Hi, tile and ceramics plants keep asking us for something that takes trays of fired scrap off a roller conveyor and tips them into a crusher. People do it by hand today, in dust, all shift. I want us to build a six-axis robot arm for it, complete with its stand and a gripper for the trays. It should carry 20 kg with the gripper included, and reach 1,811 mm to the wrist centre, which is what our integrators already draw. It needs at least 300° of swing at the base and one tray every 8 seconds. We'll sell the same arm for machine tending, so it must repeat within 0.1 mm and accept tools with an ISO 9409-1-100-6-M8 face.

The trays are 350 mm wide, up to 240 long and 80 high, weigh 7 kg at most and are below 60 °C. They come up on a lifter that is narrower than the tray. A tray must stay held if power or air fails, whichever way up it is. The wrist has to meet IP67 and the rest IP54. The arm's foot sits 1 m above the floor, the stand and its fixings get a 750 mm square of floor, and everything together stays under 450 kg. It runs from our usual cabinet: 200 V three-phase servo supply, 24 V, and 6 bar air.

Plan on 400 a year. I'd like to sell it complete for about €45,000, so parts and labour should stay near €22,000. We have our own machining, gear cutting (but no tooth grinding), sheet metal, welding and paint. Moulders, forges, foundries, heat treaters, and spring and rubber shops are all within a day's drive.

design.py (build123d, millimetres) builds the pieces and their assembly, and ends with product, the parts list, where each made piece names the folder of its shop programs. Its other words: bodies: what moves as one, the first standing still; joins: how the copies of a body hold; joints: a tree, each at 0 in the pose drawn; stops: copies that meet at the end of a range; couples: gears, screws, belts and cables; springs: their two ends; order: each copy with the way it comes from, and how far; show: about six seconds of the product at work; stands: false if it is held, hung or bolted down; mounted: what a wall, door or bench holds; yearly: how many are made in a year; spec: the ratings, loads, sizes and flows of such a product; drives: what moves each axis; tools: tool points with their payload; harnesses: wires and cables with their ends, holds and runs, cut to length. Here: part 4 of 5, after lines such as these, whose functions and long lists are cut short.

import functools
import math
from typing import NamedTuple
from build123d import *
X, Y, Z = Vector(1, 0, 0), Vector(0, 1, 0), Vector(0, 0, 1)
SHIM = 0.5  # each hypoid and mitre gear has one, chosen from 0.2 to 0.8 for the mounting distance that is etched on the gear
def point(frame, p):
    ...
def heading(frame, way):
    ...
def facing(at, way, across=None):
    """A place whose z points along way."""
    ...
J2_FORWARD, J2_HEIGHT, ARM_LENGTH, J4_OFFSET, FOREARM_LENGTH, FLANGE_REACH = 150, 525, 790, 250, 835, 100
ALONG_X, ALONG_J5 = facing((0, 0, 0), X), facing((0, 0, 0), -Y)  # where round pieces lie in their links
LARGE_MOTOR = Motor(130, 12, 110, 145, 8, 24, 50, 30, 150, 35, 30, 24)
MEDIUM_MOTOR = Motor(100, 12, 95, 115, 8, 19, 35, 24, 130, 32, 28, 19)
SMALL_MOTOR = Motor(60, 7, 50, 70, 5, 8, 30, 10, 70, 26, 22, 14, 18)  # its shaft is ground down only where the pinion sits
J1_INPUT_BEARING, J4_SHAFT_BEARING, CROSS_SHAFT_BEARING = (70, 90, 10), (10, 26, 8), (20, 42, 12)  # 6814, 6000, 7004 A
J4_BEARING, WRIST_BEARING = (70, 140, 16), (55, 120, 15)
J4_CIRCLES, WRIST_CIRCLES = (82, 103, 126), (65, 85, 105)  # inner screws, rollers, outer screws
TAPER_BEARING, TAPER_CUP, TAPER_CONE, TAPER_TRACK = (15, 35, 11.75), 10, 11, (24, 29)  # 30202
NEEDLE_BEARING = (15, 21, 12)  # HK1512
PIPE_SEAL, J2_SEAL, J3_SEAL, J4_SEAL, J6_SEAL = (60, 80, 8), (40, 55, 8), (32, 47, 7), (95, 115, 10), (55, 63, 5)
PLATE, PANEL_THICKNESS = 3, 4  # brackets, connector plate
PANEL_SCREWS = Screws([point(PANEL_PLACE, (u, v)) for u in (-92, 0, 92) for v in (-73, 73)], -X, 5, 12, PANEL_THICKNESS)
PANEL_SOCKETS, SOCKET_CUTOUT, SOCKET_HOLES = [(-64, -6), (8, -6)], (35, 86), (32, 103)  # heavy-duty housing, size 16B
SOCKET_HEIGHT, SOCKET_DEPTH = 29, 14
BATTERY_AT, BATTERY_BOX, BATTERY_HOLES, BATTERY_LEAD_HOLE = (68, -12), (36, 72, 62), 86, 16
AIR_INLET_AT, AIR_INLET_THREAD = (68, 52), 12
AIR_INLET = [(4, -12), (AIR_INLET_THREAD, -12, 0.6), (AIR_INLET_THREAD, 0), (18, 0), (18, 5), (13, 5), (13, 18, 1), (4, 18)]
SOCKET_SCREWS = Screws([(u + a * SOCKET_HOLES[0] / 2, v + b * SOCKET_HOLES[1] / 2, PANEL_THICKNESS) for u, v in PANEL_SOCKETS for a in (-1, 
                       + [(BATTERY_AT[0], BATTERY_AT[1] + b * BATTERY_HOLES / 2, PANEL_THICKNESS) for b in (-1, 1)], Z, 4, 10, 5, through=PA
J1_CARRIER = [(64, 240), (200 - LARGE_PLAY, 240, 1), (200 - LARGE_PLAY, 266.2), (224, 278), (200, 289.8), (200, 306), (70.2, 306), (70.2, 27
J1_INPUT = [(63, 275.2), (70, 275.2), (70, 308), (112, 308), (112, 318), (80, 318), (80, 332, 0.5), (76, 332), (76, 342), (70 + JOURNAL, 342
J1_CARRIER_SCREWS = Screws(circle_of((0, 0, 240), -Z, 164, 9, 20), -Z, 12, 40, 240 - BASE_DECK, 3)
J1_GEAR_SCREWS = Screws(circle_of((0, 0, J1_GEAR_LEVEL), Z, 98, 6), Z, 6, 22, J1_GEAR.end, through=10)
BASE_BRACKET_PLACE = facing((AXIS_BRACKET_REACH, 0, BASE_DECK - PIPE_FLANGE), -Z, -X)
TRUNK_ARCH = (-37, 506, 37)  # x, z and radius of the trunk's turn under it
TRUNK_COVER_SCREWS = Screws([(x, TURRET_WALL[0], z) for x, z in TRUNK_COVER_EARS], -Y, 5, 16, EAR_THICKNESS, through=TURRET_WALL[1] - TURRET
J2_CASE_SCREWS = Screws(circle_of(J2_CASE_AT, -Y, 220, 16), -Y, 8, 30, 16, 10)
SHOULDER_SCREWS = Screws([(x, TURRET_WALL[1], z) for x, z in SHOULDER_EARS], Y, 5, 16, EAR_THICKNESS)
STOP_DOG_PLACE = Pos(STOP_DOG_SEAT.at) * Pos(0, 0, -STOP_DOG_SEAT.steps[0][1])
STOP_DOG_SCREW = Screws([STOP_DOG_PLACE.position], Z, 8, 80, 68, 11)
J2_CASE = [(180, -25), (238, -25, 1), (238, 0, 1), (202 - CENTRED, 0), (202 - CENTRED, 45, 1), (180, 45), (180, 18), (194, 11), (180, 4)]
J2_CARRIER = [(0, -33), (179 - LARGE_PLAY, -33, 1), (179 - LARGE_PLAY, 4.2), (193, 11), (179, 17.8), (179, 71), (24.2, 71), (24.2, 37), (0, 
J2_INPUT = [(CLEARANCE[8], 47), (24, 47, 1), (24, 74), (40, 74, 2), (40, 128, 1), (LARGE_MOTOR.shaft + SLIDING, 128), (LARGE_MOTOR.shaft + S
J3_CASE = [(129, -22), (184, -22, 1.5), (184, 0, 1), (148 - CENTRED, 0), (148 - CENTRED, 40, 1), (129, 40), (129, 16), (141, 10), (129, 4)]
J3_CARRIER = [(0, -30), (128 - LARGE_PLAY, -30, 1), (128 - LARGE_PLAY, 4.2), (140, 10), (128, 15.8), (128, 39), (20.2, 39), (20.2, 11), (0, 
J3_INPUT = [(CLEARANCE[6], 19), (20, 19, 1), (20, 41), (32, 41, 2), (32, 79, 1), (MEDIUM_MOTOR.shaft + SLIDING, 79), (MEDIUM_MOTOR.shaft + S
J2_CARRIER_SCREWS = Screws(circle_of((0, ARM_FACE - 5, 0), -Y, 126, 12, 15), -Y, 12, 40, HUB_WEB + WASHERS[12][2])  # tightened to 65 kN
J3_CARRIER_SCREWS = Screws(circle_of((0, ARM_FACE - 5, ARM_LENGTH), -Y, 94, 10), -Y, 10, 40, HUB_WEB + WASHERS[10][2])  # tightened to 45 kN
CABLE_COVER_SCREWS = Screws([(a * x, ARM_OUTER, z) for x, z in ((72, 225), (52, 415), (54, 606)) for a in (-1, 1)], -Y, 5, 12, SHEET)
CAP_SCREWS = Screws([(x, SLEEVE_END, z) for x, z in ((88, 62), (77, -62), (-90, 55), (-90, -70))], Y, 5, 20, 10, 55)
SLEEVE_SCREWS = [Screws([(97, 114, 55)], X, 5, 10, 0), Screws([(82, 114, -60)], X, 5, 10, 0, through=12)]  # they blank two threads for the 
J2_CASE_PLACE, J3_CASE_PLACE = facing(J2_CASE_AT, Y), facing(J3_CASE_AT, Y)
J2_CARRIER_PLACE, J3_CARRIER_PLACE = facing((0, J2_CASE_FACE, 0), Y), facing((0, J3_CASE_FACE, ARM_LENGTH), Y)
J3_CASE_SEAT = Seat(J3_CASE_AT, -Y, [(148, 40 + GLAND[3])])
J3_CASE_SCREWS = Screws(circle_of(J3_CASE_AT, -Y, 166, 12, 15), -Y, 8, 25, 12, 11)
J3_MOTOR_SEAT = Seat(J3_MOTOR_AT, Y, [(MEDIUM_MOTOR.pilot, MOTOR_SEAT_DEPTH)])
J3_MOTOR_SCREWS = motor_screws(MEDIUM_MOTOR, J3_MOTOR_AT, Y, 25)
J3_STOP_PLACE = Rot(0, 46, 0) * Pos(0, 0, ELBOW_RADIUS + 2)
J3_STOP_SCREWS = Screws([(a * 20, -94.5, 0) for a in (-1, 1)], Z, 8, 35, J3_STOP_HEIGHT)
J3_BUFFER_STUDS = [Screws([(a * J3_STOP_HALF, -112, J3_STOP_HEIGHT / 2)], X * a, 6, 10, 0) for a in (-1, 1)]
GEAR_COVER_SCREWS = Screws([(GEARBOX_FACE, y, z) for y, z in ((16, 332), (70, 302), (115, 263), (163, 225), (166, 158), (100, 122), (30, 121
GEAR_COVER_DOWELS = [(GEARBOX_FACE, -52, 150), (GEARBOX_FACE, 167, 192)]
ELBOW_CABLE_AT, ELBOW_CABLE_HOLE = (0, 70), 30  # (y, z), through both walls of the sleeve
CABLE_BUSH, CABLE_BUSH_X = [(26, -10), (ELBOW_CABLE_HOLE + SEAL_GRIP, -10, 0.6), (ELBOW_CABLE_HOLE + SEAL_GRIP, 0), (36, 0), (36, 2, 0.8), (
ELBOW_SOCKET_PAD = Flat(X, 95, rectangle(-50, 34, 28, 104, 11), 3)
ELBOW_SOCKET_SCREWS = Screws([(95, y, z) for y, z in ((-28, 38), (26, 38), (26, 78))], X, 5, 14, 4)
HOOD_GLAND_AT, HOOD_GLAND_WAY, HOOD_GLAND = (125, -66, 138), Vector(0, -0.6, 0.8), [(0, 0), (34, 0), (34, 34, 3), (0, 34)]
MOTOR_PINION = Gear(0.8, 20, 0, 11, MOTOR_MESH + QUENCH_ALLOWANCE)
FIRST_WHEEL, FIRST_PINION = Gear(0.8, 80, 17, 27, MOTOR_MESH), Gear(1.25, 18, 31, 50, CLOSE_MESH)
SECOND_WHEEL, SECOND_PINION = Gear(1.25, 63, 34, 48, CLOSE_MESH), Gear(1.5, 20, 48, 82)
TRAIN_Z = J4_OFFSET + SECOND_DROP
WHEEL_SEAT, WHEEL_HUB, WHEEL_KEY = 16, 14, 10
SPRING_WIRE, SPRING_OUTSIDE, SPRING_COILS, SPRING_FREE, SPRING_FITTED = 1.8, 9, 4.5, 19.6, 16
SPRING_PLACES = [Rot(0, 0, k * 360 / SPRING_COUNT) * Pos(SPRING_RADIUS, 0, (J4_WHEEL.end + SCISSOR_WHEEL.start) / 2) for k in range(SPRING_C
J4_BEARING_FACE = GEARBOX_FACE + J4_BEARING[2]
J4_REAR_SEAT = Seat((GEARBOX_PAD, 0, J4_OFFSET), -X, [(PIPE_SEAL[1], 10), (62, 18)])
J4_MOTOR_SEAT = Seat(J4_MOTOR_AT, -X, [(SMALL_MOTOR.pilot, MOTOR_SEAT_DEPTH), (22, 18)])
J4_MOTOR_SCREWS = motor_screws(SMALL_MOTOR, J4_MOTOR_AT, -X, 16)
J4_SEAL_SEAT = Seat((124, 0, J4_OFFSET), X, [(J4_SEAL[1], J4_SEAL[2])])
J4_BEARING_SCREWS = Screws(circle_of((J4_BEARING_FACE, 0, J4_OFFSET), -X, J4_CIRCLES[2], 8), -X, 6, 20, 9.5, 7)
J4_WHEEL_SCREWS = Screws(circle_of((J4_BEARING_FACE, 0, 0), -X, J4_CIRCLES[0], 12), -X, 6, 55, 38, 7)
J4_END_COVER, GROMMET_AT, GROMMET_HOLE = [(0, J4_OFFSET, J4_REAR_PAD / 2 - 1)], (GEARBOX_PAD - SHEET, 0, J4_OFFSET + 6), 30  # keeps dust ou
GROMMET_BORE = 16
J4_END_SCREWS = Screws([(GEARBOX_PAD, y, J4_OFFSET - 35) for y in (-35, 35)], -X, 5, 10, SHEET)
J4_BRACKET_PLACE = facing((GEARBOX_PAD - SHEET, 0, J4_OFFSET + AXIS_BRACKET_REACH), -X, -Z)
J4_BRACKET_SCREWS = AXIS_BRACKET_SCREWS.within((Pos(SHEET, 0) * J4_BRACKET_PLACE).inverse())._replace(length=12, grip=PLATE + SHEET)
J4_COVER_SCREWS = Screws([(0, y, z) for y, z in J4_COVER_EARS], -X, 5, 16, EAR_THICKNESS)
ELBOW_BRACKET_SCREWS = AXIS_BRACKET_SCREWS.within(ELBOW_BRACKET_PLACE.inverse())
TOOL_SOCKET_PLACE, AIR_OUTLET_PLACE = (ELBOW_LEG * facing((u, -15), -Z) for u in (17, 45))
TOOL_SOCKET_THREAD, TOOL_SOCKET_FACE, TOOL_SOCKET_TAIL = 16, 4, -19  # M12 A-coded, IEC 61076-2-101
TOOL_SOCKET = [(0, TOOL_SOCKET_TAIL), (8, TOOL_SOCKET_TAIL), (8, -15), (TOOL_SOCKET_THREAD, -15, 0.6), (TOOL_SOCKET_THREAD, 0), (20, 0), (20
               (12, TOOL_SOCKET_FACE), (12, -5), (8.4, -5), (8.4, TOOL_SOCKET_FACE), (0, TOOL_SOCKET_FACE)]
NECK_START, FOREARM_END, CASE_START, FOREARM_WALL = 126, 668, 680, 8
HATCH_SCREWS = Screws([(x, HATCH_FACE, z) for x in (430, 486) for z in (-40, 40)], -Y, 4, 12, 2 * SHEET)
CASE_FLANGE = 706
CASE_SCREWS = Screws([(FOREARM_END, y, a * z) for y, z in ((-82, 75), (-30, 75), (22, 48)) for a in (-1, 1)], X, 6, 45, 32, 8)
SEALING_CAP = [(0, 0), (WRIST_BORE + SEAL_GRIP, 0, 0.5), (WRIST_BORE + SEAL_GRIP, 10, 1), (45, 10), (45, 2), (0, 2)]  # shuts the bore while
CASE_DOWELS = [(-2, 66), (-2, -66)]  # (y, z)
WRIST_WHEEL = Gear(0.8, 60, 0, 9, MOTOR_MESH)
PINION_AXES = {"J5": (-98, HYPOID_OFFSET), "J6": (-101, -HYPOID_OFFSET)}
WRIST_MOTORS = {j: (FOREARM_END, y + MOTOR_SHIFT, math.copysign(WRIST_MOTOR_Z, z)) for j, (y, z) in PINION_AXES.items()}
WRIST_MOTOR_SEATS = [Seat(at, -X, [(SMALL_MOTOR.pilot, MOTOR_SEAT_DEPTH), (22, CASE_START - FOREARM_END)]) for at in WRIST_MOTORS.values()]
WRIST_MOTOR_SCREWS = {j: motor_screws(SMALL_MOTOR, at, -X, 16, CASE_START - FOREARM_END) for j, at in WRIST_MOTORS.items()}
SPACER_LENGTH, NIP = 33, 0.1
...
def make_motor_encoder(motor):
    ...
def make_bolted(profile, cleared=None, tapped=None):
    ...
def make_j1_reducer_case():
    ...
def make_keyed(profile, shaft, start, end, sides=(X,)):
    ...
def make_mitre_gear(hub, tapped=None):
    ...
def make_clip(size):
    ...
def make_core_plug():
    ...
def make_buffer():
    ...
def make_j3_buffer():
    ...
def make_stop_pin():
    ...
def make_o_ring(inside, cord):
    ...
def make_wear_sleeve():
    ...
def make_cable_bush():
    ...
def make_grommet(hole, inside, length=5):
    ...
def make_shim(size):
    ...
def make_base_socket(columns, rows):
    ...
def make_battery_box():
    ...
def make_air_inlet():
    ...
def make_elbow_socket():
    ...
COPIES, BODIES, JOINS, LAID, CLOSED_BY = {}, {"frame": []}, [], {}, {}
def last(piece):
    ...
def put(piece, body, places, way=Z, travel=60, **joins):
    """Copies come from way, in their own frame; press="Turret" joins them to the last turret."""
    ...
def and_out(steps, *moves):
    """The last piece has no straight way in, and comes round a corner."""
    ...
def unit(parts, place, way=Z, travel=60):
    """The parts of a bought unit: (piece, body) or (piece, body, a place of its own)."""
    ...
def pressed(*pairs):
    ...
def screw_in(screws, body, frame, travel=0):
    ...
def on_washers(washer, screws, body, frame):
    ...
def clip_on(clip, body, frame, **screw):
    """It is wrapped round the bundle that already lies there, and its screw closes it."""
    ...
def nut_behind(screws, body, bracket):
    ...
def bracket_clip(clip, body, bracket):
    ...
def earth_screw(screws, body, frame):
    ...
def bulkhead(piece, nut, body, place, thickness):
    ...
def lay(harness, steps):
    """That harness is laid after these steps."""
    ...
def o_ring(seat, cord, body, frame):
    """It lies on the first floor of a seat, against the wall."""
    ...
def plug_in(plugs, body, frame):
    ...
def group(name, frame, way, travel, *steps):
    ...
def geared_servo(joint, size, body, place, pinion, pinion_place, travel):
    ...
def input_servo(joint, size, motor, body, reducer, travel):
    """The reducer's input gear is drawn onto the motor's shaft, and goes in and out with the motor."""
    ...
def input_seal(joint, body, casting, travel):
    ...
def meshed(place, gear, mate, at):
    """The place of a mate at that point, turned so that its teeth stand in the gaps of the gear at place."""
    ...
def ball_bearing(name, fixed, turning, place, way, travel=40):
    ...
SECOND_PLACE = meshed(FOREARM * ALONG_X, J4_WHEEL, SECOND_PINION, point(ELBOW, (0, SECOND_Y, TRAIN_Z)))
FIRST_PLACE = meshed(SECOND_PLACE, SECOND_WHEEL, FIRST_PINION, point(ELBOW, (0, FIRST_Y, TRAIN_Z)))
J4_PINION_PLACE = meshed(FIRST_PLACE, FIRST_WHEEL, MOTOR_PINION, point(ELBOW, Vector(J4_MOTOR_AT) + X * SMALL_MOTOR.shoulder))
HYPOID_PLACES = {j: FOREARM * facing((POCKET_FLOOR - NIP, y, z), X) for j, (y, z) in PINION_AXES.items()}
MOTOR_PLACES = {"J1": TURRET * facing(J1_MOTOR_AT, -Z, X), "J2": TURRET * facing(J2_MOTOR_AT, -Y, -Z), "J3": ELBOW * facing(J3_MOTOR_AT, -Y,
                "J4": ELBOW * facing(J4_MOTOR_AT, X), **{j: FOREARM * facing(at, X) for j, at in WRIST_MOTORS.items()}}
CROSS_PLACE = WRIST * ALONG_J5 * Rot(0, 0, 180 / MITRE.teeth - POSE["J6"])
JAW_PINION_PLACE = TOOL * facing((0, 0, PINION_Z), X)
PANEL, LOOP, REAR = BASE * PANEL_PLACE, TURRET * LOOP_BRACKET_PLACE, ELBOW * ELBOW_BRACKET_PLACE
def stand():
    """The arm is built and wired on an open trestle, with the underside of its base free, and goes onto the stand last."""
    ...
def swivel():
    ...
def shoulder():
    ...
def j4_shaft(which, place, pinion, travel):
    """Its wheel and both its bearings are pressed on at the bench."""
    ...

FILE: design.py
def elbow():
    reducer, stop = ELBOW * J3_CASE_PLACE, ELBOW * J3_STOP_PLACE
    return group(
        "elbow", ELBOW, Y, 60,
        put("Elbow housing", "elbow", ELBOW),
        input_seal("J3", "elbow", "Elbow housing", 100),
        o_ring(J3_CASE_SEAT, 3, "elbow", ELBOW),
        unit([("J3 reducer case", "elbow"), ("J3 reducer carrier", "arm", ARM * J3_CARRIER_PLACE)], reducer, -Z, 100),
        screw_in(J3_CASE_SCREWS, "elbow", ELBOW),
        group("J3 stop", stop, Z, 60, put("J3 stop", "elbow", stop), *(put("J3 buffer", "elbow", stop * facing(stud.points[0], stud.way), Z, 20) for stud in J3_BUFFER_STUDS)),
        screw_in(J3_STOP_SCREWS, "elbow", stop),
        *(o_ring(seat, 2, "elbow", ELBOW) for seat in (J3_MOTOR_SEAT, J4_MOTOR_SEAT)),
        input_servo("J3", "Medium", MEDIUM_MOTOR, "elbow", reducer, 240),
        screw_in(J3_MOTOR_SCREWS, "elbow", ELBOW),
        geared_servo("J4", "Small", "elbow", MOTOR_PLACES["J4"], "Motor pinion", J4_PINION_PLACE, 130),
        screw_in(J4_MOTOR_SCREWS, "elbow", ELBOW),
        j4_shaft("first", FIRST_PLACE, FIRST_PINION, 100),
        and_out(j4_shaft("second", SECOND_PLACE, SECOND_PINION, 25), heading(ELBOW, -Y * 10), heading(ELBOW, X * 75)),  # its wheel passes beside the first shaft's front bearing
        put("Pipe seal", "elbow", ELBOW * facing(Vector(J4_REAR_SEAT.at) + X * (J4_REAR_SEAT.steps[0][1] - PIPE_SEAL[2]), X), -Z, press="Elbow housing"),
        put("Dowel 6x16", "elbow", [ELBOW * facing(Vector(at) - X * 8, X) for at in GEAR_COVER_DOWELS], press="Elbow housing"),
        *(screw_in(screws, "elbow", ELBOW) for screws in SLEEVE_SCREWS),
        put("Cable bush", "elbow", ELBOW * facing((CABLE_BUSH_X, *ELBOW_CABLE_AT), -X), press="Elbow housing"),
        put("J4 end cover", "elbow", ELBOW, -X),
        screw_in(J4_END_SCREWS, "elbow", ELBOW),
        put("Axis bracket", "elbow", ELBOW * J4_BRACKET_PLACE),
        screw_in(J4_BRACKET_SCREWS, "elbow", ELBOW),
        group("elbow bracket", REAR, Z, 60, put("Elbow bracket", "elbow", REAR), bulkhead("Air outlet", "Nut M12", "elbow", REAR * AIR_OUTLET_PLACE, PLATE)),
        screw_in(ELBOW_BRACKET_SCREWS, "elbow", ELBOW),
    ) + on_washers("Washer M10", J3_CARRIER_SCREWS, "arm", ARM)


def cross_keys(middle):
    return [s for side in KEY_SIDES for s in put("Square key", "cross shaft", CROSS_PLACE * facing(Z * middle, Z, side), X, 12, press="Cross shaft")]


def cross_bearing(level, way):
    steps = ball_bearing("Cross shaft bearing", "head", "cross shaft", CROSS_PLACE * facing(Z * level, way), Z)
    JOINS.append([last("Cross shaft bearing inner ring"), "Cross shaft-1", "press"])
    return steps + pressed(("Cross shaft bearing outer ring", "J5 hub"))


def head():
    bearing = ALONG_X * Pos(0, 0, J6_BEARING_FACE)
    return group(
        "head", WRIST, Y, 80,
        put("Wrist head", "head", WRIST),
        plug_in(HEAD_PLUGS, "head", WRIST),
        put("J6 seal", "head", WRIST * facing(Vector(HEAD_FRONT_SEAT.at) - X * HEAD_FRONT_SEAT.steps[2][1], X), press="Wrist head"),
        group("flange", WRIST, X, 60,
              put("Tool flange", "flange", FLANGE * ALONG_X),
              put("Face seal", "flange", FLANGE * facing(X * FLANGE_BACK, -X), Z, 70, press="Tool flange"),
              unit([("J6 bearing outer ring", "head", WRIST * bearing * Rot(0, 0, 22.5)), ("J6 bearing inner ring", "flange")], FLANGE * bearing, -Z),
              put("Ring shim", "flange", FLANGE * bearing * Pos(0, 0, -SHIM), -Z),
              put("Driven mitre gear", "flange", FLANGE * ALONG_X, -Z),
              screw_in(FLANGE_SCREWS, "flange", FLANGE)),
        screw_in(J6_BEARING_SCREWS, "head", WRIST),
        o_ring(HEAD_SIDE_SEAT, 1.5, "head", WRIST),
        group("hub", WRIST, -Y, 40,
              put("J5 hub", "head", WRIST * ALONG_J5),
              put("Face seal", "head", WRIST * ALONG_J5 * Pos(0, 0, HUB_RIM), Z, 70, press="J5 hub"),
              cross_bearing(HUB_LAND[0], -Z),
              put("Cross shaft spacer", "cross shaft", CROSS_PLACE),
              cross_bearing(HUB_LAND[1], Z),
              group("cross shaft", CROSS_PLACE, -Z, 80,
                    put("Cross shaft", "cross shaft", CROSS_PLACE),
                    cross_keys(CROSS_SHAFT_KEYS[0]),
                    put("Driving mitre gear", "cross shaft", CROSS_PLACE, Z, 90, press="Cross shaft"),
                    put("Cross shaft shim", "cross shaft", CROSS_PLACE * Pos(0, 0, MITRE_DRIVER_BACK), Z, 80)),
              put("Cross shaft shim", "cross shaft", CROSS_PLACE * Pos(0, 0, J6_RING[0][1] - SHIM)),
              cross_keys(CROSS_SHAFT_KEYS[1])),
        screw_in(J5_HUB_SCREWS, "head", WRIST),
    )


def hypoid_pinion(joint):
    place, body, pinion = HYPOID_PLACES[joint], f"{joint} pinion", f"{joint} hypoid pinion"
    taper, spacer = [("Taper bearing cup", "forearm"), ("Taper bearing cone", body)], SHIM + TAPER_CUP
    return [
        *put("Needle bearing", "forearm", place * Pos(0, 0, NIP + NEEDLE_END - NEEDLE_BEARING[2]), -Z, 120, press="Wrist case"),
        *put("Pinion shim", "forearm", place * Pos(0, 0, CARTRIDGE_LENGTH - SHIM), -Z, 90),
        *group(body, place, -Z, 140,
               put(pinion, body, place),
               unit(taper, place * Pos(0, 0, spacer + SPACER_LENGTH), -Z, 90),
               pressed(("Taper bearing cone", pinion)),
               put("Bearing spacer", "forearm", place * Pos(0, 0, spacer), -Z, 80),
               unit(taper, place * facing((0, 0, spacer), -Z)),
               pressed(("Taper bearing cone", pinion)),
               put("Small key", body, place * Pos(0, 0, WRIST_WHEEL_START / 2), X, 20, press=pinion)),
        *put("Pinion shim", "forearm", place, -Z),
    ]


def wrist_motor(joint):
    pinion = meshed(HYPOID_PLACES[joint], WRIST_WHEEL, MOTOR_PINION, point(MOTOR_PLACES[joint], Z * SMALL_MOTOR.shoulder))
    return geared_servo(joint, "Small", "forearm", MOTOR_PLACES[joint], "Motor pinion", pinion, 160) + screw_in(WRIST_MOTOR_SCREWS[joint], "forearm", FOREARM)


def wrist():
    return group(
        "wrist", FOREARM, X, 140,
        put("Wrist case", "forearm", FOREARM),
        put("Sealing cap", "forearm", FOREARM * facing(X * (CASE_FLANGE - 1), -X), -Z, 30, press="Wrist case"),
        unit([("J5 bearing outer ring", "forearm"), ("J5 bearing inner ring", "head", WRIST * facing((0, J5_BEARING_FACE, 0), Y))], FOREARM * facing((FOREARM_LENGTH, J5_BEARING_FACE, 0), Y)),
        screw_in(J5_BEARING_SCREWS, "forearm", FOREARM),
        head(),
        put("Ring shim", "head", WRIST * ALONG_J5 * Pos(0, 0, -J5_BEARING_FACE)),
        put("J5 hypoid ring", "head", WRIST * ALONG_J5),
        screw_in(J5_RING_SCREWS, "head", WRIST),
        *(hypoid_pinion(joint) for joint in PINION_AXES),
        put("J6 hypoid ring", "cross shaft", CROSS_PLACE),
        put("Shaft nut M15", "cross shaft", CROSS_PLACE * Pos(0, 0, J6_RING[-1][1])),
        o_ring(WRIST_COVER_GLAND, 2, "forearm", FOREARM),
        put("Wrist cover", "forearm", FOREARM * WRIST_COVER_PLACE),
        screw_in(WRIST_COVER_SCREWS, "forearm", FOREARM),
        plug_in(CASE_PLUGS, "forearm", FOREARM),
        put("Bearing retainer", "forearm", FOREARM, -X),
        screw_in(RETAINER_SCREWS, "forearm", FOREARM),
        *(put("Wrist wheel", f"{j} pinion", place * Pos(0, 0, WRIST_WHEEL_START), -Z) + put("Shaft nut M10", f"{j} pinion", place * facing(Z * WRIST_WHEEL_START, -Z)) for j, place in HYPOID_PLACES.items()),
        put("Dowel 6x28", "forearm", [FOREARM * facing((CASE_START + 8, y, z), -X) for y, z in CASE_DOWELS], press="Wrist case"),
        put("Motor plate", "forearm", FOREARM, -X),
        *(o_ring(seat, 2, "forearm", FOREARM) for seat in WRIST_MOTOR_SEATS),
        *(wrist_motor(joint) for joint in WRIST_MOTORS),
    )


def gear_cover_screws():
    """Each comes in from the side, between the gear cover and the forearm's motor case."""
    steps = []
    for at in GEAR_COVER_SCREWS.points:
        (straight,) = screw_in(GEAR_COVER_SCREWS._replace(points=[at]), "elbow", ELBOW)
        aside = Vector(0, math.copysign(1, at[1]), 0.3 if at[2] > TRAIN_Z else 0)
        steps.append({"put": straight["put"], "path": [heading(ELBOW, X * 70), heading(ELBOW, aside * 250)]})
    return steps


def forearm():
    bearing, wheel = facing((J4_BEARING_FACE, 0, 0), -X), FOREARM * ALONG_X
    return group(
        "forearm", ELBOW, X, 110,
        put("Gear cover", "elbow", ELBOW),
        unit([("J4 bearing outer ring", "elbow"), ("J4 bearing inner ring", "forearm", FOREARM * bearing)], ELBOW * Pos(0, 0, J4_OFFSET) * bearing),
        screw_in(J4_BEARING_SCREWS, "elbow", ELBOW),
        put("J4 seal", "elbow", ELBOW * facing(J4_SEAL_SEAT.at, -X), -Z, press="Gear cover"),
        plug_in(GEAR_COVER_PLUGS, "elbow", ELBOW),
        group("neck", FOREARM, X, 60, put("Forearm", "forearm", FOREARM), put("Wear sleeve", "forearm", FOREARM * ALONG_X, -Z, press="Forearm")),
        group("J4 wheel", FOREARM, -X, 60,
              put("J4 output wheel", "forearm", wheel),
              put("Scissor spring", "forearm", [wheel * place * facing((0, -SPRING_FITTED / 2), Y, Z) for place in SPRING_PLACES], X, 30),
              put("J4 scissor wheel", "forearm", wheel)),
        screw_in(J4_WHEEL_SCREWS, "forearm", FOREARM),
    ) + gear_cover_screws() + plug_in(ELBOW_PLUGS, "elbow", ELBOW)


def wired_wrist():
    """The elbow's harness is threaded in, plugs first, before its socket is screwed down and its clamps are closed.
    With their spare turn let out, the J5 and J6 cables reach 150 past the forearm's mouth, and are plugged there in the open.
    As the wrist goes in, the turn is drawn back and clamped through the hatch. The wrist comes off the same way."""
    return [
        *put("Elbow socket", "elbow", ELBOW, X),
        *screw_in(ELBOW_SOCKET_SCREWS, "elbow", ELBOW),
        *bracket_clip(MOTOR_CLIP, "elbow", REAR),
        *earth_screw(EARTH_SCREW, "elbow", REAR),
        *nut_behind(EARTH_SCREW, "elbow", REAR),
        *put("Grommet", "elbow", ELBOW * facing(GROMMET_AT, -X), press="J4 end cover"),
        *bracket_clip(AXIS_CLIPS[1], "elbow", ELBOW * J4_BRACKET_PLACE),
        *clip_on(WRIST_CLIPS[0], "forearm", FOREARM),
        *wrist(),
        *screw_in(CASE_SCREWS._replace(points=CASE_SCREWS.points[:2]), "forearm", FOREARM, 260),
        *screw_in(CASE_SCREWS._replace(points=CASE_SCREWS.points[2:]), "forearm", FOREARM),
        *clip_on(WRIST_CLIPS[1], "forearm", FOREARM),
    ]


def wired_arm():
    """The arm's harness is clamped from the elbow downward. Its contacts go into the sockets on the loose connector plate, which is screwed on last."""
    socket, nut = bulkhead("Tool socket", "Tool socket nut", "elbow", REAR * TOOL_SOCKET_PLACE, PLATE)
    return [
        *put("Elbow plug", "elbow", ELBOW, Z, 20),
        *and_out([socket], heading(ELBOW, -X * 250)),
        nut,
        *clip_on(ELBOW_CLIPS[0], "elbow", ELBOW),
        *(s for clip in ARM_CLIPS[::-1] for s in clip_on(clip, "arm", ARM)),
        *earth_screw(ARM_EARTH_SCREW, "arm", ARM),
        *(s for clip in LOOP_CLIPS for s in and_out(bracket_clip(clip, "turret", LOOP), heading(LOOP * clip.place, X * 100))),
        *(s for clip in TURRET_CLIPS[::-1] for s in clip_on(clip, "turret", TURRET)),
        *bracket_clip(AXIS_CLIPS[0], "frame", BASE * BASE_BRACKET_PLACE),
        *earth_screw(BASE_EARTH_SCREW, "frame", BASE),
        *group("connector plate", PANEL, Z, 60,
               put("Connector plate", "frame", PANEL),
               bulkhead("Air inlet", "Nut M12", "frame", PANEL * Pos(*AIR_INLET_AT, PANEL_THICKNESS), PANEL_THICKNESS),
               *(put(piece, "frame", PANEL * Pos(*at, PANEL_THICKNESS)) for piece, at in zip(("Base socket", "Signal socket"), PANEL_SOCKETS)),
               put("Battery box", "frame", PANEL * Pos(*BATTERY_AT, PANEL_THICKNESS)),
               screw_in(SOCKET_SCREWS, "frame", PANEL)),
        *screw_in(PANEL_SCREWS, "frame", BASE),
    ]


def jaw(body):
    side, other = TOOL * JAW_SIDES[body], body == "right jaw"

    def turned_over(middle, turn):
        """Pieces with a top and a bottom change sides about their own middle."""
        return TOOL * Pos(middle) * turn * Pos(-middle) if other else TOOL

    cylinder, rack = turned_over(X * CYLINDER_X, Rot(0, 0, 180)), TOOL * OVER_PINION if other else TOOL
    return [
        *put("Guide rail", "flange", [side * Pos(GRIPPER_FRONT, GUIDE_Y, a * GUIDE_Z) for a in (-1, 1)], X),
        *screw_in(GUIDE_SCREWS, "flange", side),
        *put("Guide carriage", body, [side * Pos(GRIPPER_FRONT, CARRIAGE_Y, a * GUIDE_Z) for a in (-1, 1)], Y, 100),
        *group(f"{body} cylinder", side, X, 60,
               unit([("Cylinder body", "flange"), ("Cylinder rod", body)], cylinder),
               put("Rod lug", body, side, Y),
               [] if other else put("Cylinder switch", "flange", [TOOL * place for place in SWITCH_PLACES], Y, 70, clamp="Cylinder body")),
        *screw_in(CYLINDER_SCREWS, "flange", side),
        *group(body, side, X, 60,
               put("Jaw slide", body, side),
               put("Spring anchor", body, side * facing(ANCHOR_THREADS.points[other], -Y), Z, 20),
               put("Jaw finger", body, side, X),
               screw_in(FINGER_SCREWS, body, side),
               put("Jaw rack", body, rack, -X),
               screw_in(RACK_SCREWS, body, rack)),
        *screw_in(CARRIAGE_SCREWS, body, side),
        *screw_in(LUG_SCREWS, body, side),
        *put("Jaw pad", body, side, -Y, glue="Jaw finger"),
        *put("Finger tip", body, turned_over(X * (FINGER_END + TIP_THICKNESS / 2), Rot(0, 0, 180)), -X if other else X),
        *screw_in(TIP_SCREWS, body, side),
        *(s for piece, screws in (("Tray ledge", LEDGE_SCREWS), ("Tray keeper", KEEPER_SCREWS))
          for s in put(piece, body, turned_over(screws.way * (FINGER_HALF_HEIGHT + PLATE / 2), Rot(180, 0, 0)), -screws.way if other else screws.way)
          + screw_in(screws, body, TOOL * Pos(0, -2 * FINGER_Y * other))),
    ]


def adapter():
    """The tool's lines are then drawn through the wrist and laid in its open slot."""
    return [
        *put("Dowel 6x16", "flange", TOOL * facing((-8, 0, TOOL_DOWEL), X), press="Tool flange"),
        *put("Gripper adapter", "flange", TOOL * ALONG_X),
        *screw_in(TOOL_SCREWS, "flange", TOOL),
        *put("Dowel 8x20", "flange", TOOL * facing((GRIPPER_FRONT, *ISO_PIN_AT[1:]), -X), -Z, press="Gripper adapter"),
    ]

def gripper():
    """It is built on the bench, and goes on and off whole once its guard is off."""
    return [
        *group("gripper", TOOL, X, 60,
               put("Gripper plate", "flange", TOOL),
               put("Centring ring", "flange", TOOL * ALONG_X, press="Gripper plate"),
               put("Valve", "flange", TOOL, -X),
               screw_in(VALVE_SCREWS, "flange", TOOL),
               put("Check valve", "flange", TOOL * facing(VALVE_INLET, -Y), Z, 20),
               put("Distributor", "flange", TOOL, -X),
               screw_in(DISTRIBUTOR_SCREWS, "flange", TOOL),
               put("Lead grommet", "flange", TOOL * facing(LEAD_WAY_AT, X), press="Gripper plate"),
               put("Rack guide", "flange", TOOL, X),
               screw_in(RACK_GUIDE_SCREWS, "flange", TOOL),
               *(jaw(body) for body in JAW_SIDES),
               put("Jaw pinion", "jaw pinion", JAW_PINION_PLACE),
               put("Shoulder screw", "flange", TOOL * facing(PINION_THREAD.points[0], X)),
               put("Jaw spring", "flange", TOOL * JAW_SPRING_PLACE, X)),
        *screw_in(GRIPPER_SCREWS, "flange", TOOL, 70),
    ]


def wired_tool():
    return [
        *clip_on(ELBOW_CLIPS[1], "elbow", ELBOW),
        *clip_on(NECK_CLIP, "forearm", FOREARM),
        {"put": put("Hose strap", "forearm", FOREARM, tie="Forearm")[0]["put"], "in_place": "tied"},
        *clip_on(GRIPPER_CLIP, "flange", TOOL),
    ]


def covers():
    return [
        *put("Shoulder cover", "turret", TURRET, Y, 240),
        *screw_in(SHOULDER_SCREWS, "turret", TURRET),
        *and_out(put("Trunk cover", "turret", TURRET, -Y, 70), heading(TURRET, Z * 100 - X * 250)),
        *screw_in(TRUNK_COVER_SCREWS, "turret", TURRET),
        *put("Stop dog", "turret", TURRET * STOP_DOG_PLACE),
        *screw_in(STOP_DOG_SCREW, "turret", TURRET),
        *put("Cable cover", "arm", ARM, -Y),
        *screw_in(CABLE_COVER_SCREWS, "arm", ARM),
        *put("Elbow cap", "elbow", ELBOW, Y),
        *screw_in(CAP_SCREWS, "elbow", ELBOW),
        *put("J4 motor cover", "elbow", ELBOW, -X, 170),
        *screw_in(J4_COVER_SCREWS, "elbow", ELBOW),
        *put("Hatch gasket", "forearm", FOREARM, -Y),
        *put("Hatch cover", "forearm", FOREARM, -Y),
        *screw_in(HATCH_SCREWS, "forearm", FOREARM),
        *put("Gripper guard", "flange", TOOL * GUARD_PLACE, X),
        *(s for screws in GUARD_SCREWS for s in screw_in(screws, "flange", TOOL)),
    ]


ORDER = [*swivel(), *shoulder(), *elbow(), *lay("Elbow", forearm()), *lay("Arm", wired_wrist()), *wired_arm(),
         *lay("Tool", adapter()), *lay("Gripper", gripper()), *wired_tool(), *covers(), *stand()]

# ======== Wiring
# The cabinet is left out. It feeds the two sockets in the base:
#   200 V three-phase from one amplifier for each motor: J1 and J2 16 A, J3 7.5 A, J4 to J6 2.6 A, by three wires and an earth;
#     J1 to J3 peak at 40, 32 and 20 A for under a second, and have the 40 A contacts;
#   24 V from the brake outputs, 0.9 A at most for each brake, by two wires from the signal socket;
#   5.2 V, 0.2 A and a serial pair for each encoder; 4.95 V arrive at the wrist. Each encoder cable has three twisted pairs
#     in a screen, whose drain wire has a contact of its own at every plug and is earthed in the cabinet;
#   24 V, fused at 0.5 A, with two robot outputs and four inputs for the tool socket on the elbow. The gripper's own cable goes from there
#     to its distributor: output 1 works the valve, 0.05 A, and inputs 1 and 2 read the cylinder's switches, 0.01 A each.
# The battery box gives 6 V over two splices to the third pair of each encoder cable. Air at 6 bar comes in beside it, and out beside the tool socket.
# The protective earth comes in on the frame of the power socket and goes straight to the base casting.
# The cabinet holds the breaker and the fuses, and each amplifier trips when its motor is overloaded.
# The stop chain opens the cabinet's contactors, which cuts the amplifiers and lets all six brakes close.
MOTORS = {  # motor, its name and copy, conductor, amps, brake amps, plug
    "J1": (LARGE_MOTOR, "Large", 1, 4, 16, 0.9, "M23 6"), "J2": (LARGE_MOTOR, "Large", 2, 4, 16, 0.9, "M23 6"), "J3": (MEDIUM_MOTOR, "Medium", 1, 1.5, 7.5, 0.6, "M17 6"),
    **{f"J{n + 3}": (SMALL_MOTOR, "Small", n, 0.34, 2.6, 0.3, "M12 power 6") for n in (1, 2, 3)},
}
POWER_CORES = [("U", "brown"), ("V", "black"), ("W", "grey"), ("PE", "green-yellow")]
BRAKE_CORES = [("BRAKE+", "red"), ("BRAKE-", "blue")]
ENCODER_CORES = [("5V", "red"), ("0V", "black"), ("SD+", "green"), ("SD-", "yellow"), ("BAT+", "white"), ("BAT-", "brown"), ("SCREEN", "grey")]
SIGNAL_PINS = len(ENCODER_CORES + BRAKE_CORES)  # for each axis
UPPER = ("J3", "J4", "J5", "J6")
TOOL_CORES = [("RI1", "white", 0.01), ("RI2", "brown", 0.01), ("RO1", "green", 0.05), ("RO2", "yellow", 0.05),
              ("24V", "grey", 0.04), ("RI3", "pink", 0.01), ("0V", "blue", 0.09), ("RI4", "red", 0.01)]  # pins 1 to 8 of the tool socket
GRIPPER_CORES = {1: "white", 2: "brown", 3: "green", 5: "grey", 7: "yellow"}


def cores(joint, kinds, currents, ends):
    """ends: the two plugs, each with the number of pins that come before these."""
    (_, first), (_, second) = ends
    return [[net if net in ("PE", "BAT+", "BAT-") else f"{joint}_{net}", str(first + k), str(second + k), colour, current] for k, ((net, colour), current) in enumerate(zip(kinds, currents), 1)]


def base_pins(joint):
    """Where an axis's power, encoder and brake contacts begin."""
    n = list(MOTORS).index(joint)
    return ("power", len(POWER_CORES) * n), ("signal", SIGNAL_PINS * n), ("signal", SIGNAL_PINS * n + len(ENCODER_CORES))


def elbow_pins(joint, plug):
    n = UPPER.index(joint)
    signal = len(POWER_CORES) * len(UPPER) + SIGNAL_PINS * n
    return (plug, len(POWER_CORES) * n), (plug, signal), (plug, signal + len(ENCODER_CORES))


def motor_pins(joint):
    return (f"{joint}P", 0), (f"{joint}E", 0), (f"{joint}P", len(POWER_CORES))


def wire_up(harness, joint, near, far, sheathed=False):
    """Within castings, covers and conduits the motors get loose fine-stranded wires, which twist easily. In the open they get a sheathed cable."""
    *_, area, amps, brake_amps, _ = MOTORS[joint]
    power, encoder, brake = zip(near, far)
    phases, brake_pair = cores(joint, POWER_CORES, [amps] * 3 + [0], power), cores(joint, BRAKE_CORES, [brake_amps] * 2, brake)
    if sheathed:
        harness["cables"].append({"kind": f"6x{area} 600 V robot cable", "from": power[0][0], "to": power[1][0], "cores": phases + brake_pair})
    else:
        for wires, ((a, _), (b, _)), size in ((phases, power, area), (brake_pair, brake, min(0.5, area))):
            harness["wires"] += [[net, f"{a}.{i}", f"{b}.{k}", f"{size} mm2 flex PTFE {colour}", current] for net, i, k, colour, current in wires]
    harness["cables"].append({"kind": "6x0.14 twisted pair screened robot cable", "from": encoder[0][0], "to": encoder[1][0],
                              "cores": cores(joint, ENCODER_CORES, [0.2, 0.2, 0.02, 0.02, 0.001, 0.001, 0], encoder)})


def battery_wires(pole, net, colour):
    pin = 1 + [name for name, _ in ENCODER_CORES].index(net)
    return [[net, f"battery.{pole}", f"splice_{pole}.1", f"AWG24 {colour}", 0.01],
            *([net, f"splice_{pole}.1", f"signal.{SIGNAL_PINS * n + pin}", f"AWG26 {colour}", 0.001] for n in range(len(MOTORS)))]


def end(on, by, frame, at, out, **more):
    return {"on": on, "by": by, "at": point(frame, at), "out": heading(frame, out), **more}


def motor_ends(joint, **more):
    motor, size, copy, *_, plug = MOTORS[joint]
    power, signal = motor_sockets(motor)
    carrier = "encoder" if motor is SMALL_MOTOR else "brake"
    return {f"{joint}P": end(f"{size} motor {carrier}-{copy}", plug, MOTOR_PLACES[joint], *power, keyed="coded insert and axis label", **more),
            f"{joint}E": end(f"{size} motor encoder-{copy}", "M12 8", MOTOR_PLACES[joint], *signal, keyed="coded insert and axis label", **more)}


def nearest(piece, at):
    return f"{piece}-{1 + min(range(len(COPIES[piece])), key=lambda k: (COPIES[piece][k].position - at).length)}"


def earth(frame, screws, out=Y):
    at = screws.points[0] + screws.way * LOCK_WASHER[2]
    return end(nearest("Earth lock washer", point(frame, at)), "ring M5", frame, at, out, row=heading(frame, screws.way))


def held(clip, frame):
    clip = clip.on(frame)
    copy = nearest(f"Cable clip {clip.size}", clip.place.position)
    return {"by": copy, "after": CLOSED_BY[copy], "at": clip.middle, "along": heading(clip.place, Y)}


def branch(frame, at, along, **more):
    return {"at": point(frame, at), "along": heading(frame, Vector(along).normalized()), **more}


def led(frame, *points):
    return [point(frame, p) for p in points]


def sleeved(*via):
    return {"via": list(via), "cover": "dark grey sleeve"}


def ducted(*via, cover="conduit 14"):
    return {"via": list(via), "cover": cover}


BREAKOUT = 16  # from the middle of a clip to where its bundle branches
GREY_CONDUIT = "dark grey conduit 17"
ARM_HARNESS = {
    "name": "Arm", "after": LAID["Arm"],
    "ends": {
        **{name: end("Connector plate-1", f"heavy-duty {pins}", PANEL, (*at, PANEL_THICKNESS - SOCKET_DEPTH), -Z, drawn=copy, amps=amps, fitted_in_place=True)
           for (name, copy, pins, amps), at in zip((("power", "Base socket-1", 26, 40), ("signal", "Signal socket-1", 72, 10)), PANEL_SOCKETS)},
        **{f"splice_{pole}": {"by": "splice", **branch(BASE, at, (1, 0.7, -0.6))} for pole, at in ((1, (-125, -26, 60)), (2, (-150, -44, 76)))},
        "battery": end("Battery box-1", "solder", PANEL, (*BATTERY_AT, PANEL_THICKNESS), -Z),
        "air": end("Air inlet-1", "fitting", PANEL, (*AIR_INLET_AT, PANEL_THICKNESS + AIR_INLET[0][1]), -Z),
        "earth": earth(BASE, BASE_EARTH_SCREW),
        "arm_earth": earth(ARM, ARM_EARTH_SCREW, -Z),
        **motor_ends("J1"), **motor_ends("J2"),
        "hood": end("Elbow socket-1", "heavy-duty 53", ELBOW, Vector(HOOD_GLAND_AT) + HOOD_GLAND_WAY * HOOD_GLAND[-1][1], HOOD_GLAND_WAY, drawn="Elbow plug-1", amps=10),
        "tool": end("Tool socket-1", "solder", REAR * TOOL_SOCKET_PLACE, Z * TOOL_SOCKET_TAIL, -Z),
        "outlet": end("Air outlet-1", "fitting", REAR * AIR_OUTLET_PLACE, Z * AIR_INLET[0][1], -Z),
    },
    "holds": {
        "base_fork": branch(BASE, (-70, 0, 30), X),
        "base": held(AXIS_CLIPS[0], BASE * BASE_BRACKET_PLACE),
        **{f"turret_{k}": held(clip, TURRET) for k, clip in enumerate(TURRET_CLIPS)},
        "turret_fork": branch(TURRET, TURRET_CLIPS[1].middle - Z * BREAKOUT, -Z),
        "motor_fork": branch(TURRET, (30, 20, 412), Y),
        **{f"loop_{k}": held(clip, LOOP) for k, clip in enumerate(LOOP_CLIPS)},
        **{f"arm_{k}": held(clip, ARM) for k, clip in enumerate(ARM_CLIPS)},
        "elbow": held(ELBOW_CLIPS[0], ELBOW),
        "tool_fork": branch(ELBOW, ELBOW_CLIPS[0].middle + Y * BREAKOUT, (-0.3, 1, 0)),
    },
    "runs": [
        sleeved("power", 170, "base_fork"),
        ["signal", 150, "base_fork"],
        ["air", 205, "base_fork"],
        ["battery", 65, "splice_2", 36, "splice_1", 75, "base_fork"],
        ["base_fork", 305, *led(BASE, (-35, 40, 60), (-70, 85, 160)), "earth"],
        sleeved("base_fork", 105, "base", 446, "turret_0", 132, *led(TURRET, (TRUNK_ARCH[0], 2, sum(TRUNK_ARCH[1:]))), "turret_1", BREAKOUT, "turret_fork"),
        sleeved("turret_fork", 195, *led(TURRET, (-50, -25, 435), (0, -36, 415)), "motor_fork"),
        sleeved("motor_fork", 100, "J1P"),
        ["motor_fork", 185, *led(TURRET, (55, 105, 440)), "J1E"],
        sleeved("motor_fork", 205, *led(TURRET, (42, 50, 412), (110, 52, 425)), "J2P"),
        ["motor_fork", 205, *led(TURRET, (100, 80, 420)), "J2E"],
        ducted("turret_fork", 208, "loop_0", cover=GREY_CONDUIT),
        ducted("turret_fork", 200, "loop_1"),
        ducted("loop_0", 760, *led(TURRET, (-120, -190, 250), (40, -220, 260), (160, -260, 370), (155, -280, 510)), "arm_0", cover=GREY_CONDUIT),
        ducted("loop_1", 840, *led(TURRET, (-150, -190, 225), (30, -260, 215), (130, -300, 350), (120, -275, 500)), "arm_1"),
        ["arm_0", 105, "arm_earth"],
        sleeved("arm_0", 556, "arm_2"),
        ducted("arm_1", 560, "arm_3"),
        ducted("arm_2", 1020, *led(ELBOW, (20, -270, 30), (70, -340, 140), (110, -270, 215), (120, -150, 215)), "hood", cover=GREY_CONDUIT),
        ducted("arm_3", 1060, *led(ELBOW, (-20, -270, 20), (10, -400, 50), (90, -460, 70), (90, -360, 100), (20, -200, 165)), "elbow"),
        {"via": ["elbow", BREAKOUT, "tool_fork", 37, "tool"], "cover": "shrink"},
        ["tool_fork", 63, "outlet"],
    ],
    "wires": [*battery_wires(1, "BAT+", "red"), *battery_wires(2, "BAT-", "black"),
              ["PE", "power.25", "earth.1", "4 mm2 flex green-yellow"], ["PE", "power.26", "arm_earth.1", "1.5 mm2 flex green-yellow"],
              ["PE", "arm_earth.1", "hood.53", "1.5 mm2 flex green-yellow"]],
    "cables": [
        {"kind": "8x0.14 robot cable", "from": "signal", "to": "tool",
         "cores": [[net, str(SIGNAL_PINS * len(MOTORS) + pin), str(pin), colour, amps] for pin, (net, colour, amps) in enumerate(TOOL_CORES, 1)]},
        {"kind": "PU hose 4x2.5", "d": 4, "from": "air", "to": "outlet"},
    ],
}
ELBOW_HARNESS = {
    "name": "Elbow", "after": LAID["Elbow"],
    "ends": {
        "socket": end("Elbow housing-1", "heavy-duty 53", ELBOW, (ELBOW_SOCKET_PAD.level, *ELBOW_CABLE_AT), -X, drawn="Elbow socket-1", amps=10, fitted_in_place=True),
        "earth": earth(REAR, EARTH_SCREW, -Y),
        **motor_ends("J3"), **motor_ends("J4", exit=heading(ELBOW, -Y)),
        **{name: plug for j in WRIST_MOTORS for name, plug in motor_ends(j, exit=heading(FOREARM, Y)).items()},
    },
    "holds": {
        "J3_fork": branch(ELBOW, (20, *ELBOW_CABLE_AT), -X),
        "rear": held(MOTOR_CLIP, REAR),
        "J4_fork": branch(REAR, MOTOR_CLIP.middle - Y * BREAKOUT, -Y),
        "axis": held(AXIS_CLIPS[1], ELBOW * J4_BRACKET_PLACE),
        **{f"wrist_{k}": held(clip, FOREARM) for k, clip in enumerate(WRIST_CLIPS)},
        "wrist_fork": branch(FOREARM, WRIST_CLIPS[1].middle + X * BREAKOUT, X),
    },
    "runs": [
        ["socket", 76, "J3_fork"],
        sleeved("J3_fork", 300, *led(ELBOW, (-68, 20, 20), (-62, 10, -55)), "J3P"),
        ["J3_fork", 285, *led(ELBOW, (-68, 35, 20), (-62, 35, -55)), "J3E"],
        sleeved("J3_fork", 225, *led(ELBOW, (-100, *ELBOW_CABLE_AT)), "rear", BREAKOUT, "J4_fork"),
        ["J4_fork", 105, "J4P"],
        ["J4_fork", 100, "J4E"],
        ["J4_fork", 85, "earth"],
        sleeved("J4_fork", 155, "axis"),
        sleeved("axis", 605, *led(FOREARM, (60, 0, 0), (300, -10, 10)), "wrist_0"),
        sleeved("wrist_0", 275, *led(FOREARM, (488, -28, 6), (445, -68, 0), (402, -28, -6)), "wrist_1", BREAKOUT, "wrist_fork"),
        *(["wrist_fork", length, name] for name, length in (("J5P", 130), ("J5E", 110), ("J6P", 105), ("J6E", 115))),
    ],
    "wires": [["PE", "socket.53", "earth.1", "1.5 mm2 flex green-yellow"]],
    "cables": [],
}
TOOL_HARNESS = {  # it wears first, and is changed by itself: a plug and a push-in fitting at either end, three clips and the strap
    "name": "Tool", "after": LAID["Tool"],
    "ends": {
        "plug": end("Tool socket-1", "M12 8", REAR * TOOL_SOCKET_PLACE, Z * TOOL_SOCKET_FACE, Z, exit=heading(ELBOW, Z)),
        "outlet": end("Air outlet-1", "fitting", REAR * AIR_OUTLET_PLACE, Z * AIR_INLET[-1][1], Z),
        "distributor": end("Distributor-1", "M12 8", TOOL, DISTRIBUTOR_INLET, -Y, after=LAID["Gripper"]),
        "supply": end("Check valve-1", "fitting", TOOL, Vector(VALVE_INLET) - Y * CHECK_VALVE[-1][1], -Y, after=LAID["Gripper"]),
    },
    "holds": {
        "fork": branch(ELBOW, ELBOW_CLIPS[1].middle - Z * BREAKOUT, Z),
        "elbow": held(ELBOW_CLIPS[1], ELBOW),
        "neck": held(NECK_CLIP, FOREARM),
        "strap": branch(FOREARM, STRAP_EYE, X, by="Hose strap-1", after="Hose strap-1"),
        "gripper": held(GRIPPER_CLIP, TOOL),
    },
    "runs": [
        ["plug", 90, "fork"],
        ["outlet", 120, "fork"],
        ducted("fork", BREAKOUT, "elbow", 530, *led(ELBOW, (10, 62, 370), (110, 40, 415), (200, 18, 350)), "neck"),
        ducted("neck", 273, *led(FOREARM, (420, 0, 108)), "strap"),
        {"via": ["strap", 760, *led(FOREARM, (650, 10, 105), (720, 80, 60), (730, 90, -20), (750, 30, -30), (835, 0, 0)),
                 *led(TOOL, (-30, 0, 0), (11, 0, -30), (12, 6, -68), (14, 30, -78)), "gripper"], "cover": "spiral"},
        ["gripper", 105, "supply"],
        ["gripper", 39, "distributor"],
    ],
    "cables": [
        {"kind": "5x0.14 robot cable", "from": "plug", "to": "distributor",
         "cores": [[net, str(pin), str(pin), GRIPPER_CORES[pin], amps] for pin, (net, _, amps) in enumerate(TOOL_CORES, 1) if pin in GRIPPER_CORES]},
        {"kind": "PU hose 4x2.5", "d": 4, "from": "outlet", "to": "supply"},
    ],
}
for j in MOTORS:
    wire_up(ARM_HARNESS, j, base_pins(j), elbow_pins(j, "hood") if j in UPPER else motor_pins(j))
for j in UPPER:
    wire_up(ELBOW_HARNESS, j, elbow_pins(j, "socket"), motor_pins(j), sheathed=j != "J3")


def gripper_hose(number, outlet, port, rise, length):
    cylinder = end(f"Cylinder body-{1 + (port < 0)}", "fitting", TOOL, (CYLINDER_X, port, CYLINDER_HEIGHT / 2 + FITTING_HEIGHT), Z)
    arch = led(TOOL, (outlet[0], outlet[1], 70), (30, (outlet[1] + port) / 2, rise), (CYLINDER_X, port, GRIPPER_HALF_HEIGHT))
    return {"name": f"Gripper hose {number}", "after": LAID["Gripper"],
            "ends": {"valve": end("Valve-1", "fitting", TOOL, Vector(outlet) + Z * FITTING_HEIGHT, Z), "cylinder": cylinder},
            "runs": [["valve", length, *arch, "cylinder"]],
            "cables": [{"kind": "white PU hose 4x2.5", "d": 4, "colour": "white", "from": "valve", "to": "cylinder"}]}


def gripper_lead(name, device, port, run, cores):
    plug = end("Distributor-1", "M8 3", TOOL, DISTRIBUTOR_PORTS[port - 1], -X, exit=heading(TOOL, Z), keyed="numbered port and sleeve")
    return {"name": name, "after": LAID["Gripper"], "ends": {"device": device, "port": plug}, "runs": [["device", *run, "port"]],
            "cables": [{"kind": f"{len(cores)}x0.14 robot cable", "from": "device", "to": "port", "cores": cores}]}


def switch_lead(number, length):
    switch = end(f"Cylinder switch-{number}", "lead", TOOL * SWITCH_PLACES[number - 1], SWITCH_LEAD, Y)
    through = led(TOOL, *((x, LEAD_WAY_AT[1] + 5 * number - 8, LEAD_WAY_AT[2]) for x in (GRIPPER_FRONT, GRIPPER_BACK)))
    return gripper_lead(f"Switch lead {number}", switch, number, [length, *through],
                        [["24V", "1", "1", "brown", 0.02], ["0V", "3", "3", "blue", 0.01], [f"RI{number}", "4", "4", "black", 0.01]])


VALVE_LEAD = gripper_lead("Valve lead", end("Valve-1", "M8 3", TOOL, Vector(VALVE_SOCKET) - Y * FITTING_HEIGHT, -Y, exit=heading(TOOL, -X)), 3, [130],
                          [["0V", "3", "3", "blue", 0.05], ["RO1", "4", "4", "black", 0.05]])
HOSES = [(CYLINDER_PORTS[1], 105, 175), (CYLINDER_PORTS[0], 104, 222), (-CYLINDER_PORTS[0], 108, 320), (-CYLINDER_PORTS[1], 100, 385)]  # port, rise, cut length
HARNESSES = [ARM_HARNESS, ELBOW_HARNESS, TOOL_HARNESS, VALVE_LEAD, switch_lead(1, 140), switch_lead(2, 185),
             *(gripper_hose(n, outlet, *hose) for n, (outlet, hose) in enumerate(zip(VALVE_OUTLETS, HOSES), 1))]


def placed(piece, shape):
    return [place * shape for place in COPIES[piece]]


if __name__ == "__main__":
    assembly = Compound(children=[
        *placed("Stand foot", make_stand_foot()),  # Stand foot
        *placed("Stand leg", make_stand_leg()),  # Stand leg
        *placed("Stand rail", make_stand_rail()),  # Stand rail
        *placed("Stand top", make_stand_top()),  # Stand top
        *placed("Turret", make_turret()),  # Turret
        *placed("Pipe seal", make_seal(PIPE_SEAL)),  # Pipe seal
        *placed("Stop pin", make_stop_pin()),  # Stop pin
        *placed("O-ring 244x3", make_o_ring(244, 3)),  # O-ring 244x3
        *placed("J1 reducer case", make_j1_reducer_case()),  # J1 reducer case
        *placed("J1 reducer carrier", make_bolted(J1_CARRIER, tapped=J1_CARRIER_SCREWS)),  # J1 reducer carrier
        *placed("J1 reducer input", make_bolted(J1_INPUT, tapped=J1_GEAR_SCREWS)),  # J1 reducer input
        *placed("J1 centre gear", make_j1_centre_gear()),  # J1 centre gear
        *placed("J1 input bearing outer ring", make_ball_ring(J1_INPUT_BEARING, outer=True)),  # J1 input bearing outer ring
        *placed("J1 input bearing inner ring", make_ball_ring(J1_INPUT_BEARING, outer=False)),  # J1 input bearing inner ring
        *placed("O-ring 60x2.5", make_o_ring(60, 2.5)),  # O-ring 60x2.5
        *placed("Base", make_base()),  # Base
        *placed("Cable pipe", make_cable_pipe()),  # Cable pipe
        *placed("Axis bracket", make_axis_bracket()),  # Axis bracket
        *placed("Earth lock washer", make_earth_lock_washer()),  # Earth lock washer
        *placed("Nut M5", make_nut(5)),  # Nut M5
        *placed("Nut M6", make_nut(6)),  # Nut M6
        *placed("Connector plate", make_connector_plate()),  # Connector plate
        *placed("Air inlet", make_air_inlet()),  # Air inlet
        *placed("Nut M12", make_nut(12)),  # Nut M12
        *placed("Base socket", make_base_socket(3, 8)),  # Base socket
        *placed("Signal socket", make_base_socket(6, 12)),  # Signal socket
        *placed("Battery box", make_battery_box()),  # Battery box
        *placed("Washer", make_washer(16)),  # Washer
        *placed("Washer M12", make_washer(12)),  # Washer M12
        *placed("Washer M10", make_washer(10)),  # Washer M10
        *placed("Grease plug", make_grease_plug()),  # Grease plug
        *placed("Stop dog", make_stop_dog()),  # Stop dog
        *placed("Cable clip 17", make_clip(BUNDLE)),  # Cable clip 17
        *placed("Loop bracket", make_loop_bracket()),  # Loop bracket
        *placed("Cable clip 23", make_clip(MOTOR_CONDUIT)),  # Cable clip 23
        *placed("Cable clip 19", make_clip(CONDUIT)),  # Cable clip 19
        *placed("O-ring 106x2", make_o_ring(106, 2)),  # O-ring 106x2
        *placed("Large motor stator", make_motor_stator(LARGE_MOTOR)),  # Large motor stator
        *placed("Large motor rotor", make_motor_rotor(LARGE_MOTOR)),  # Large motor rotor
        *placed("Large motor brake", make_motor_brake(LARGE_MOTOR)),  # Large motor brake
        *placed("Large motor encoder", make_motor_encoder(LARGE_MOTOR)),  # Large motor encoder
        *placed("J1 pinion", make_j1_pinion()),  # J1 pinion
        *placed("O-ring 196x3", make_o_ring(196, 3)),  # O-ring 196x3
        *placed("J2 reducer case", make_bolted(J2_CASE, J2_CASE_SCREWS.within(J2_CASE_PLACE))),  # J2 reducer case
        *placed("J2 reducer carrier", make_bolted(J2_CARRIER, tapped=J2_CARRIER_SCREWS.within(J2_CARRIER_PLACE))),  # J2 reducer carrier
        *placed("J2 seal carrier", make_j2_seal_carrier()),  # J2 seal carrier
        *placed("J2 input seal", make_seal(J2_SEAL)),  # J2 input seal
        *placed("J2 reducer input", make_keyed(J2_INPUT, LARGE_MOTOR.shaft, J2_INPUT[-1][1], J2_INPUT[-3][1])),  # J2 reducer input
        *placed("Lower arm", make_lower_arm()),  # Lower arm
        *placed("Core plug", make_core_plug()),  # Core plug
        *placed("Buffer", make_buffer()),  # Buffer
        *placed("Elbow housing", make_elbow_housing()),  # Elbow housing
        *placed("O-ring 142x3", make_o_ring(142, 3)),  # O-ring 142x3
        *placed("J3 reducer case", make_bolted(J3_CASE, J3_CASE_SCREWS.within(J3_CASE_PLACE))),  # J3 reducer case
        *placed("J3 reducer carrier", make_bolted(J3_CARRIER, tapped=J3_CARRIER_SCREWS.within(J3_CARRIER_PLACE))),  # J3 reducer carrier
        *placed("J3 stop", make_j3_stop()),  # J3 stop
        *placed("J3 buffer", make_j3_buffer()),  # J3 buffer
        *placed("J3 seal carrier", make_j3_seal_carrier()),  # J3 seal carrier
        *placed("J3 input seal", make_seal(J3_SEAL)),  # J3 input seal
        *placed("O-ring 91x2", make_o_ring(91, 2)),  # O-ring 91x2
        *placed("O-ring 46x2", make_o_ring(46, 2)),  # O-ring 46x2
        *placed("Medium motor stator", make_motor_stator(MEDIUM_MOTOR)),  # Medium motor stator
        *placed("Medium motor rotor", make_motor_rotor(MEDIUM_MOTOR)),  # Medium motor rotor
        *placed("Medium motor brake", make_motor_brake(MEDIUM_MOTOR)),  # Medium motor brake
        *placed("Medium motor encoder", make_motor_encoder(MEDIUM_MOTOR)),  # Medium motor encoder
        *placed("J3 reducer input", make_keyed(J3_INPUT, MEDIUM_MOTOR.shaft, J3_INPUT[-1][1], J3_INPUT[-3][1])),  # J3 reducer input
        *placed("Small motor stator", make_motor_stator(SMALL_MOTOR)),  # Small motor stator
        *placed("Small motor rotor", make_motor_rotor(SMALL_MOTOR)),  # Small motor rotor
        *placed("Small motor brake", make_motor_brake(SMALL_MOTOR)),  # Small motor brake
        *placed("Small motor encoder", make_motor_encoder(SMALL_MOTOR)),  # Small motor encoder
        *placed("Motor pinion", make_motor_pinion()),  # Motor pinion
        *placed("J4 first shaft", make_j4_first_shaft()),  # J4 first shaft
        *placed("Key", make_key(WHEEL_SEAT)),  # Key
        *placed("J4 first wheel", make_j4_first_wheel()),  # J4 first wheel
        *placed("J4 shaft bearing outer ring", make_ball_ring(J4_SHAFT_BEARING, outer=True)),  # J4 shaft bearing outer ring
        *placed("J4 shaft bearing inner ring", make_ball_ring(J4_SHAFT_BEARING, outer=False)),  # J4 shaft bearing inner ring
        *placed("J4 second shaft", make_j4_second_shaft()),  # J4 second shaft
        *placed("J4 second wheel", make_j4_second_wheel()),  # J4 second wheel
        *placed("Dowel 6x16", make_dowel(16)),  # Dowel 6x16
        *placed("Elbow socket", make_elbow_socket()),  # Elbow socket
        *placed("Cable bush", make_cable_bush()),  # Cable bush
        *placed("J4 end cover", make_j4_end_cover()),  # J4 end cover
        *placed("Grommet", make_grommet(GROMMET_HOLE, GROMMET_BORE)),  # Grommet
        *placed("Cable clip 14", make_clip(WRIST_BUNDLE)),  # Cable clip 14
        *placed("Elbow bracket", make_elbow_bracket()),  # Elbow bracket
        *placed("Air outlet", make_air_inlet()),  # Air outlet
        *placed("Tool socket", round_piece(TOOL_SOCKET)),  # Tool socket
        *placed("Tool socket nut", make_nut(TOOL_SOCKET_THREAD)),  # Tool socket nut
        *placed("Gear cover", make_gear_cover()),  # Gear cover

        *placed("J4 bearing outer ring", make_roller_ring(J4_BEARING, J4_CIRCLES, J4_BEARING_SCREWS, outer=True)),  # J4 bearing outer ring
        *placed("J4 bearing inner ring", make_roller_ring(J4_BEARING, J4_CIRCLES, J4_WHEEL_SCREWS, outer=False)),  # J4 bearing inner ring
        *placed("J4 seal", make_seal(J4_SEAL)),  # J4 seal
        *placed("Forearm", make_forearm()),  # Forearm
        *placed("Wear sleeve", make_wear_sleeve()),  # Wear sleeve
        *placed("J4 output wheel", make_j4_output_wheel()),  # J4 output wheel
        *placed("Scissor spring", make_scissor_spring()),  # Scissor spring
        *placed("J4 scissor wheel", make_j4_scissor_wheel()),  # J4 scissor wheel
        *placed("Wrist case", make_wrist_case()),  # Wrist case
        *placed("Sealing cap", round_piece(SEALING_CAP)),  # Sealing cap
        *placed("J5 bearing outer ring", make_roller_ring(WRIST_BEARING, WRIST_CIRCLES, J5_BEARING_SCREWS, outer=True)),  # J5 bearing outer ring
        *placed("J5 bearing inner ring", make_roller_ring(WRIST_BEARING, WRIST_CIRCLES, J5_BEARING_SCREWS, outer=False)),  # J5 bearing inner ring
        *placed("Wrist head", make_wrist_head()),  # Wrist head
        *placed("J6 seal", make_seal(J6_SEAL)),  # J6 seal
        *placed("Tool flange", make_tool_flange()),  # Tool flange
        *placed("Face seal", make_face_seal()),  # Face seal
        *placed("J6 bearing outer ring", make_roller_ring(WRIST_BEARING, WRIST_CIRCLES, J6_BEARING_SCREWS, outer=True)),  # J6 bearing outer ring
        *placed("J6 bearing inner ring", make_roller_ring(WRIST_BEARING, WRIST_CIRCLES, J6_BEARING_SCREWS, outer=False)),  # J6 bearing inner ring
        *placed("Ring shim", make_ring_shim()),  # Ring shim
        *placed("Driven mitre gear", make_mitre_gear(MITRE_DRIVEN_HUB, FLANGE_SCREWS.within(ALONG_X))),  # Driven mitre gear
        *placed("O-ring 95x1.5", make_o_ring(95, 1.5)),  # O-ring 95x1.5
        *placed("Cross shaft", make_cross_shaft()),  # Cross shaft
        *placed("Square key", make_square_key()),  # Square key
        *placed("Driving mitre gear", make_mitre_gear(MITRE_DRIVER_HUB)),  # Driving mitre gear
        *placed("Cross shaft shim", make_shim(CROSS_SHAFT_SHIM)),  # Cross shaft shim
        *placed("Cross shaft bearing outer ring", make_angular_ring(outer=True)),  # Cross shaft bearing outer ring
        *placed("Cross shaft bearing inner ring", make_angular_ring(outer=False)),  # Cross shaft bearing inner ring
        *placed("Cross shaft spacer", make_cross_shaft_spacer()),  # Cross shaft spacer
        *placed("J5 hub", make_j5_hub()),  # J5 hub
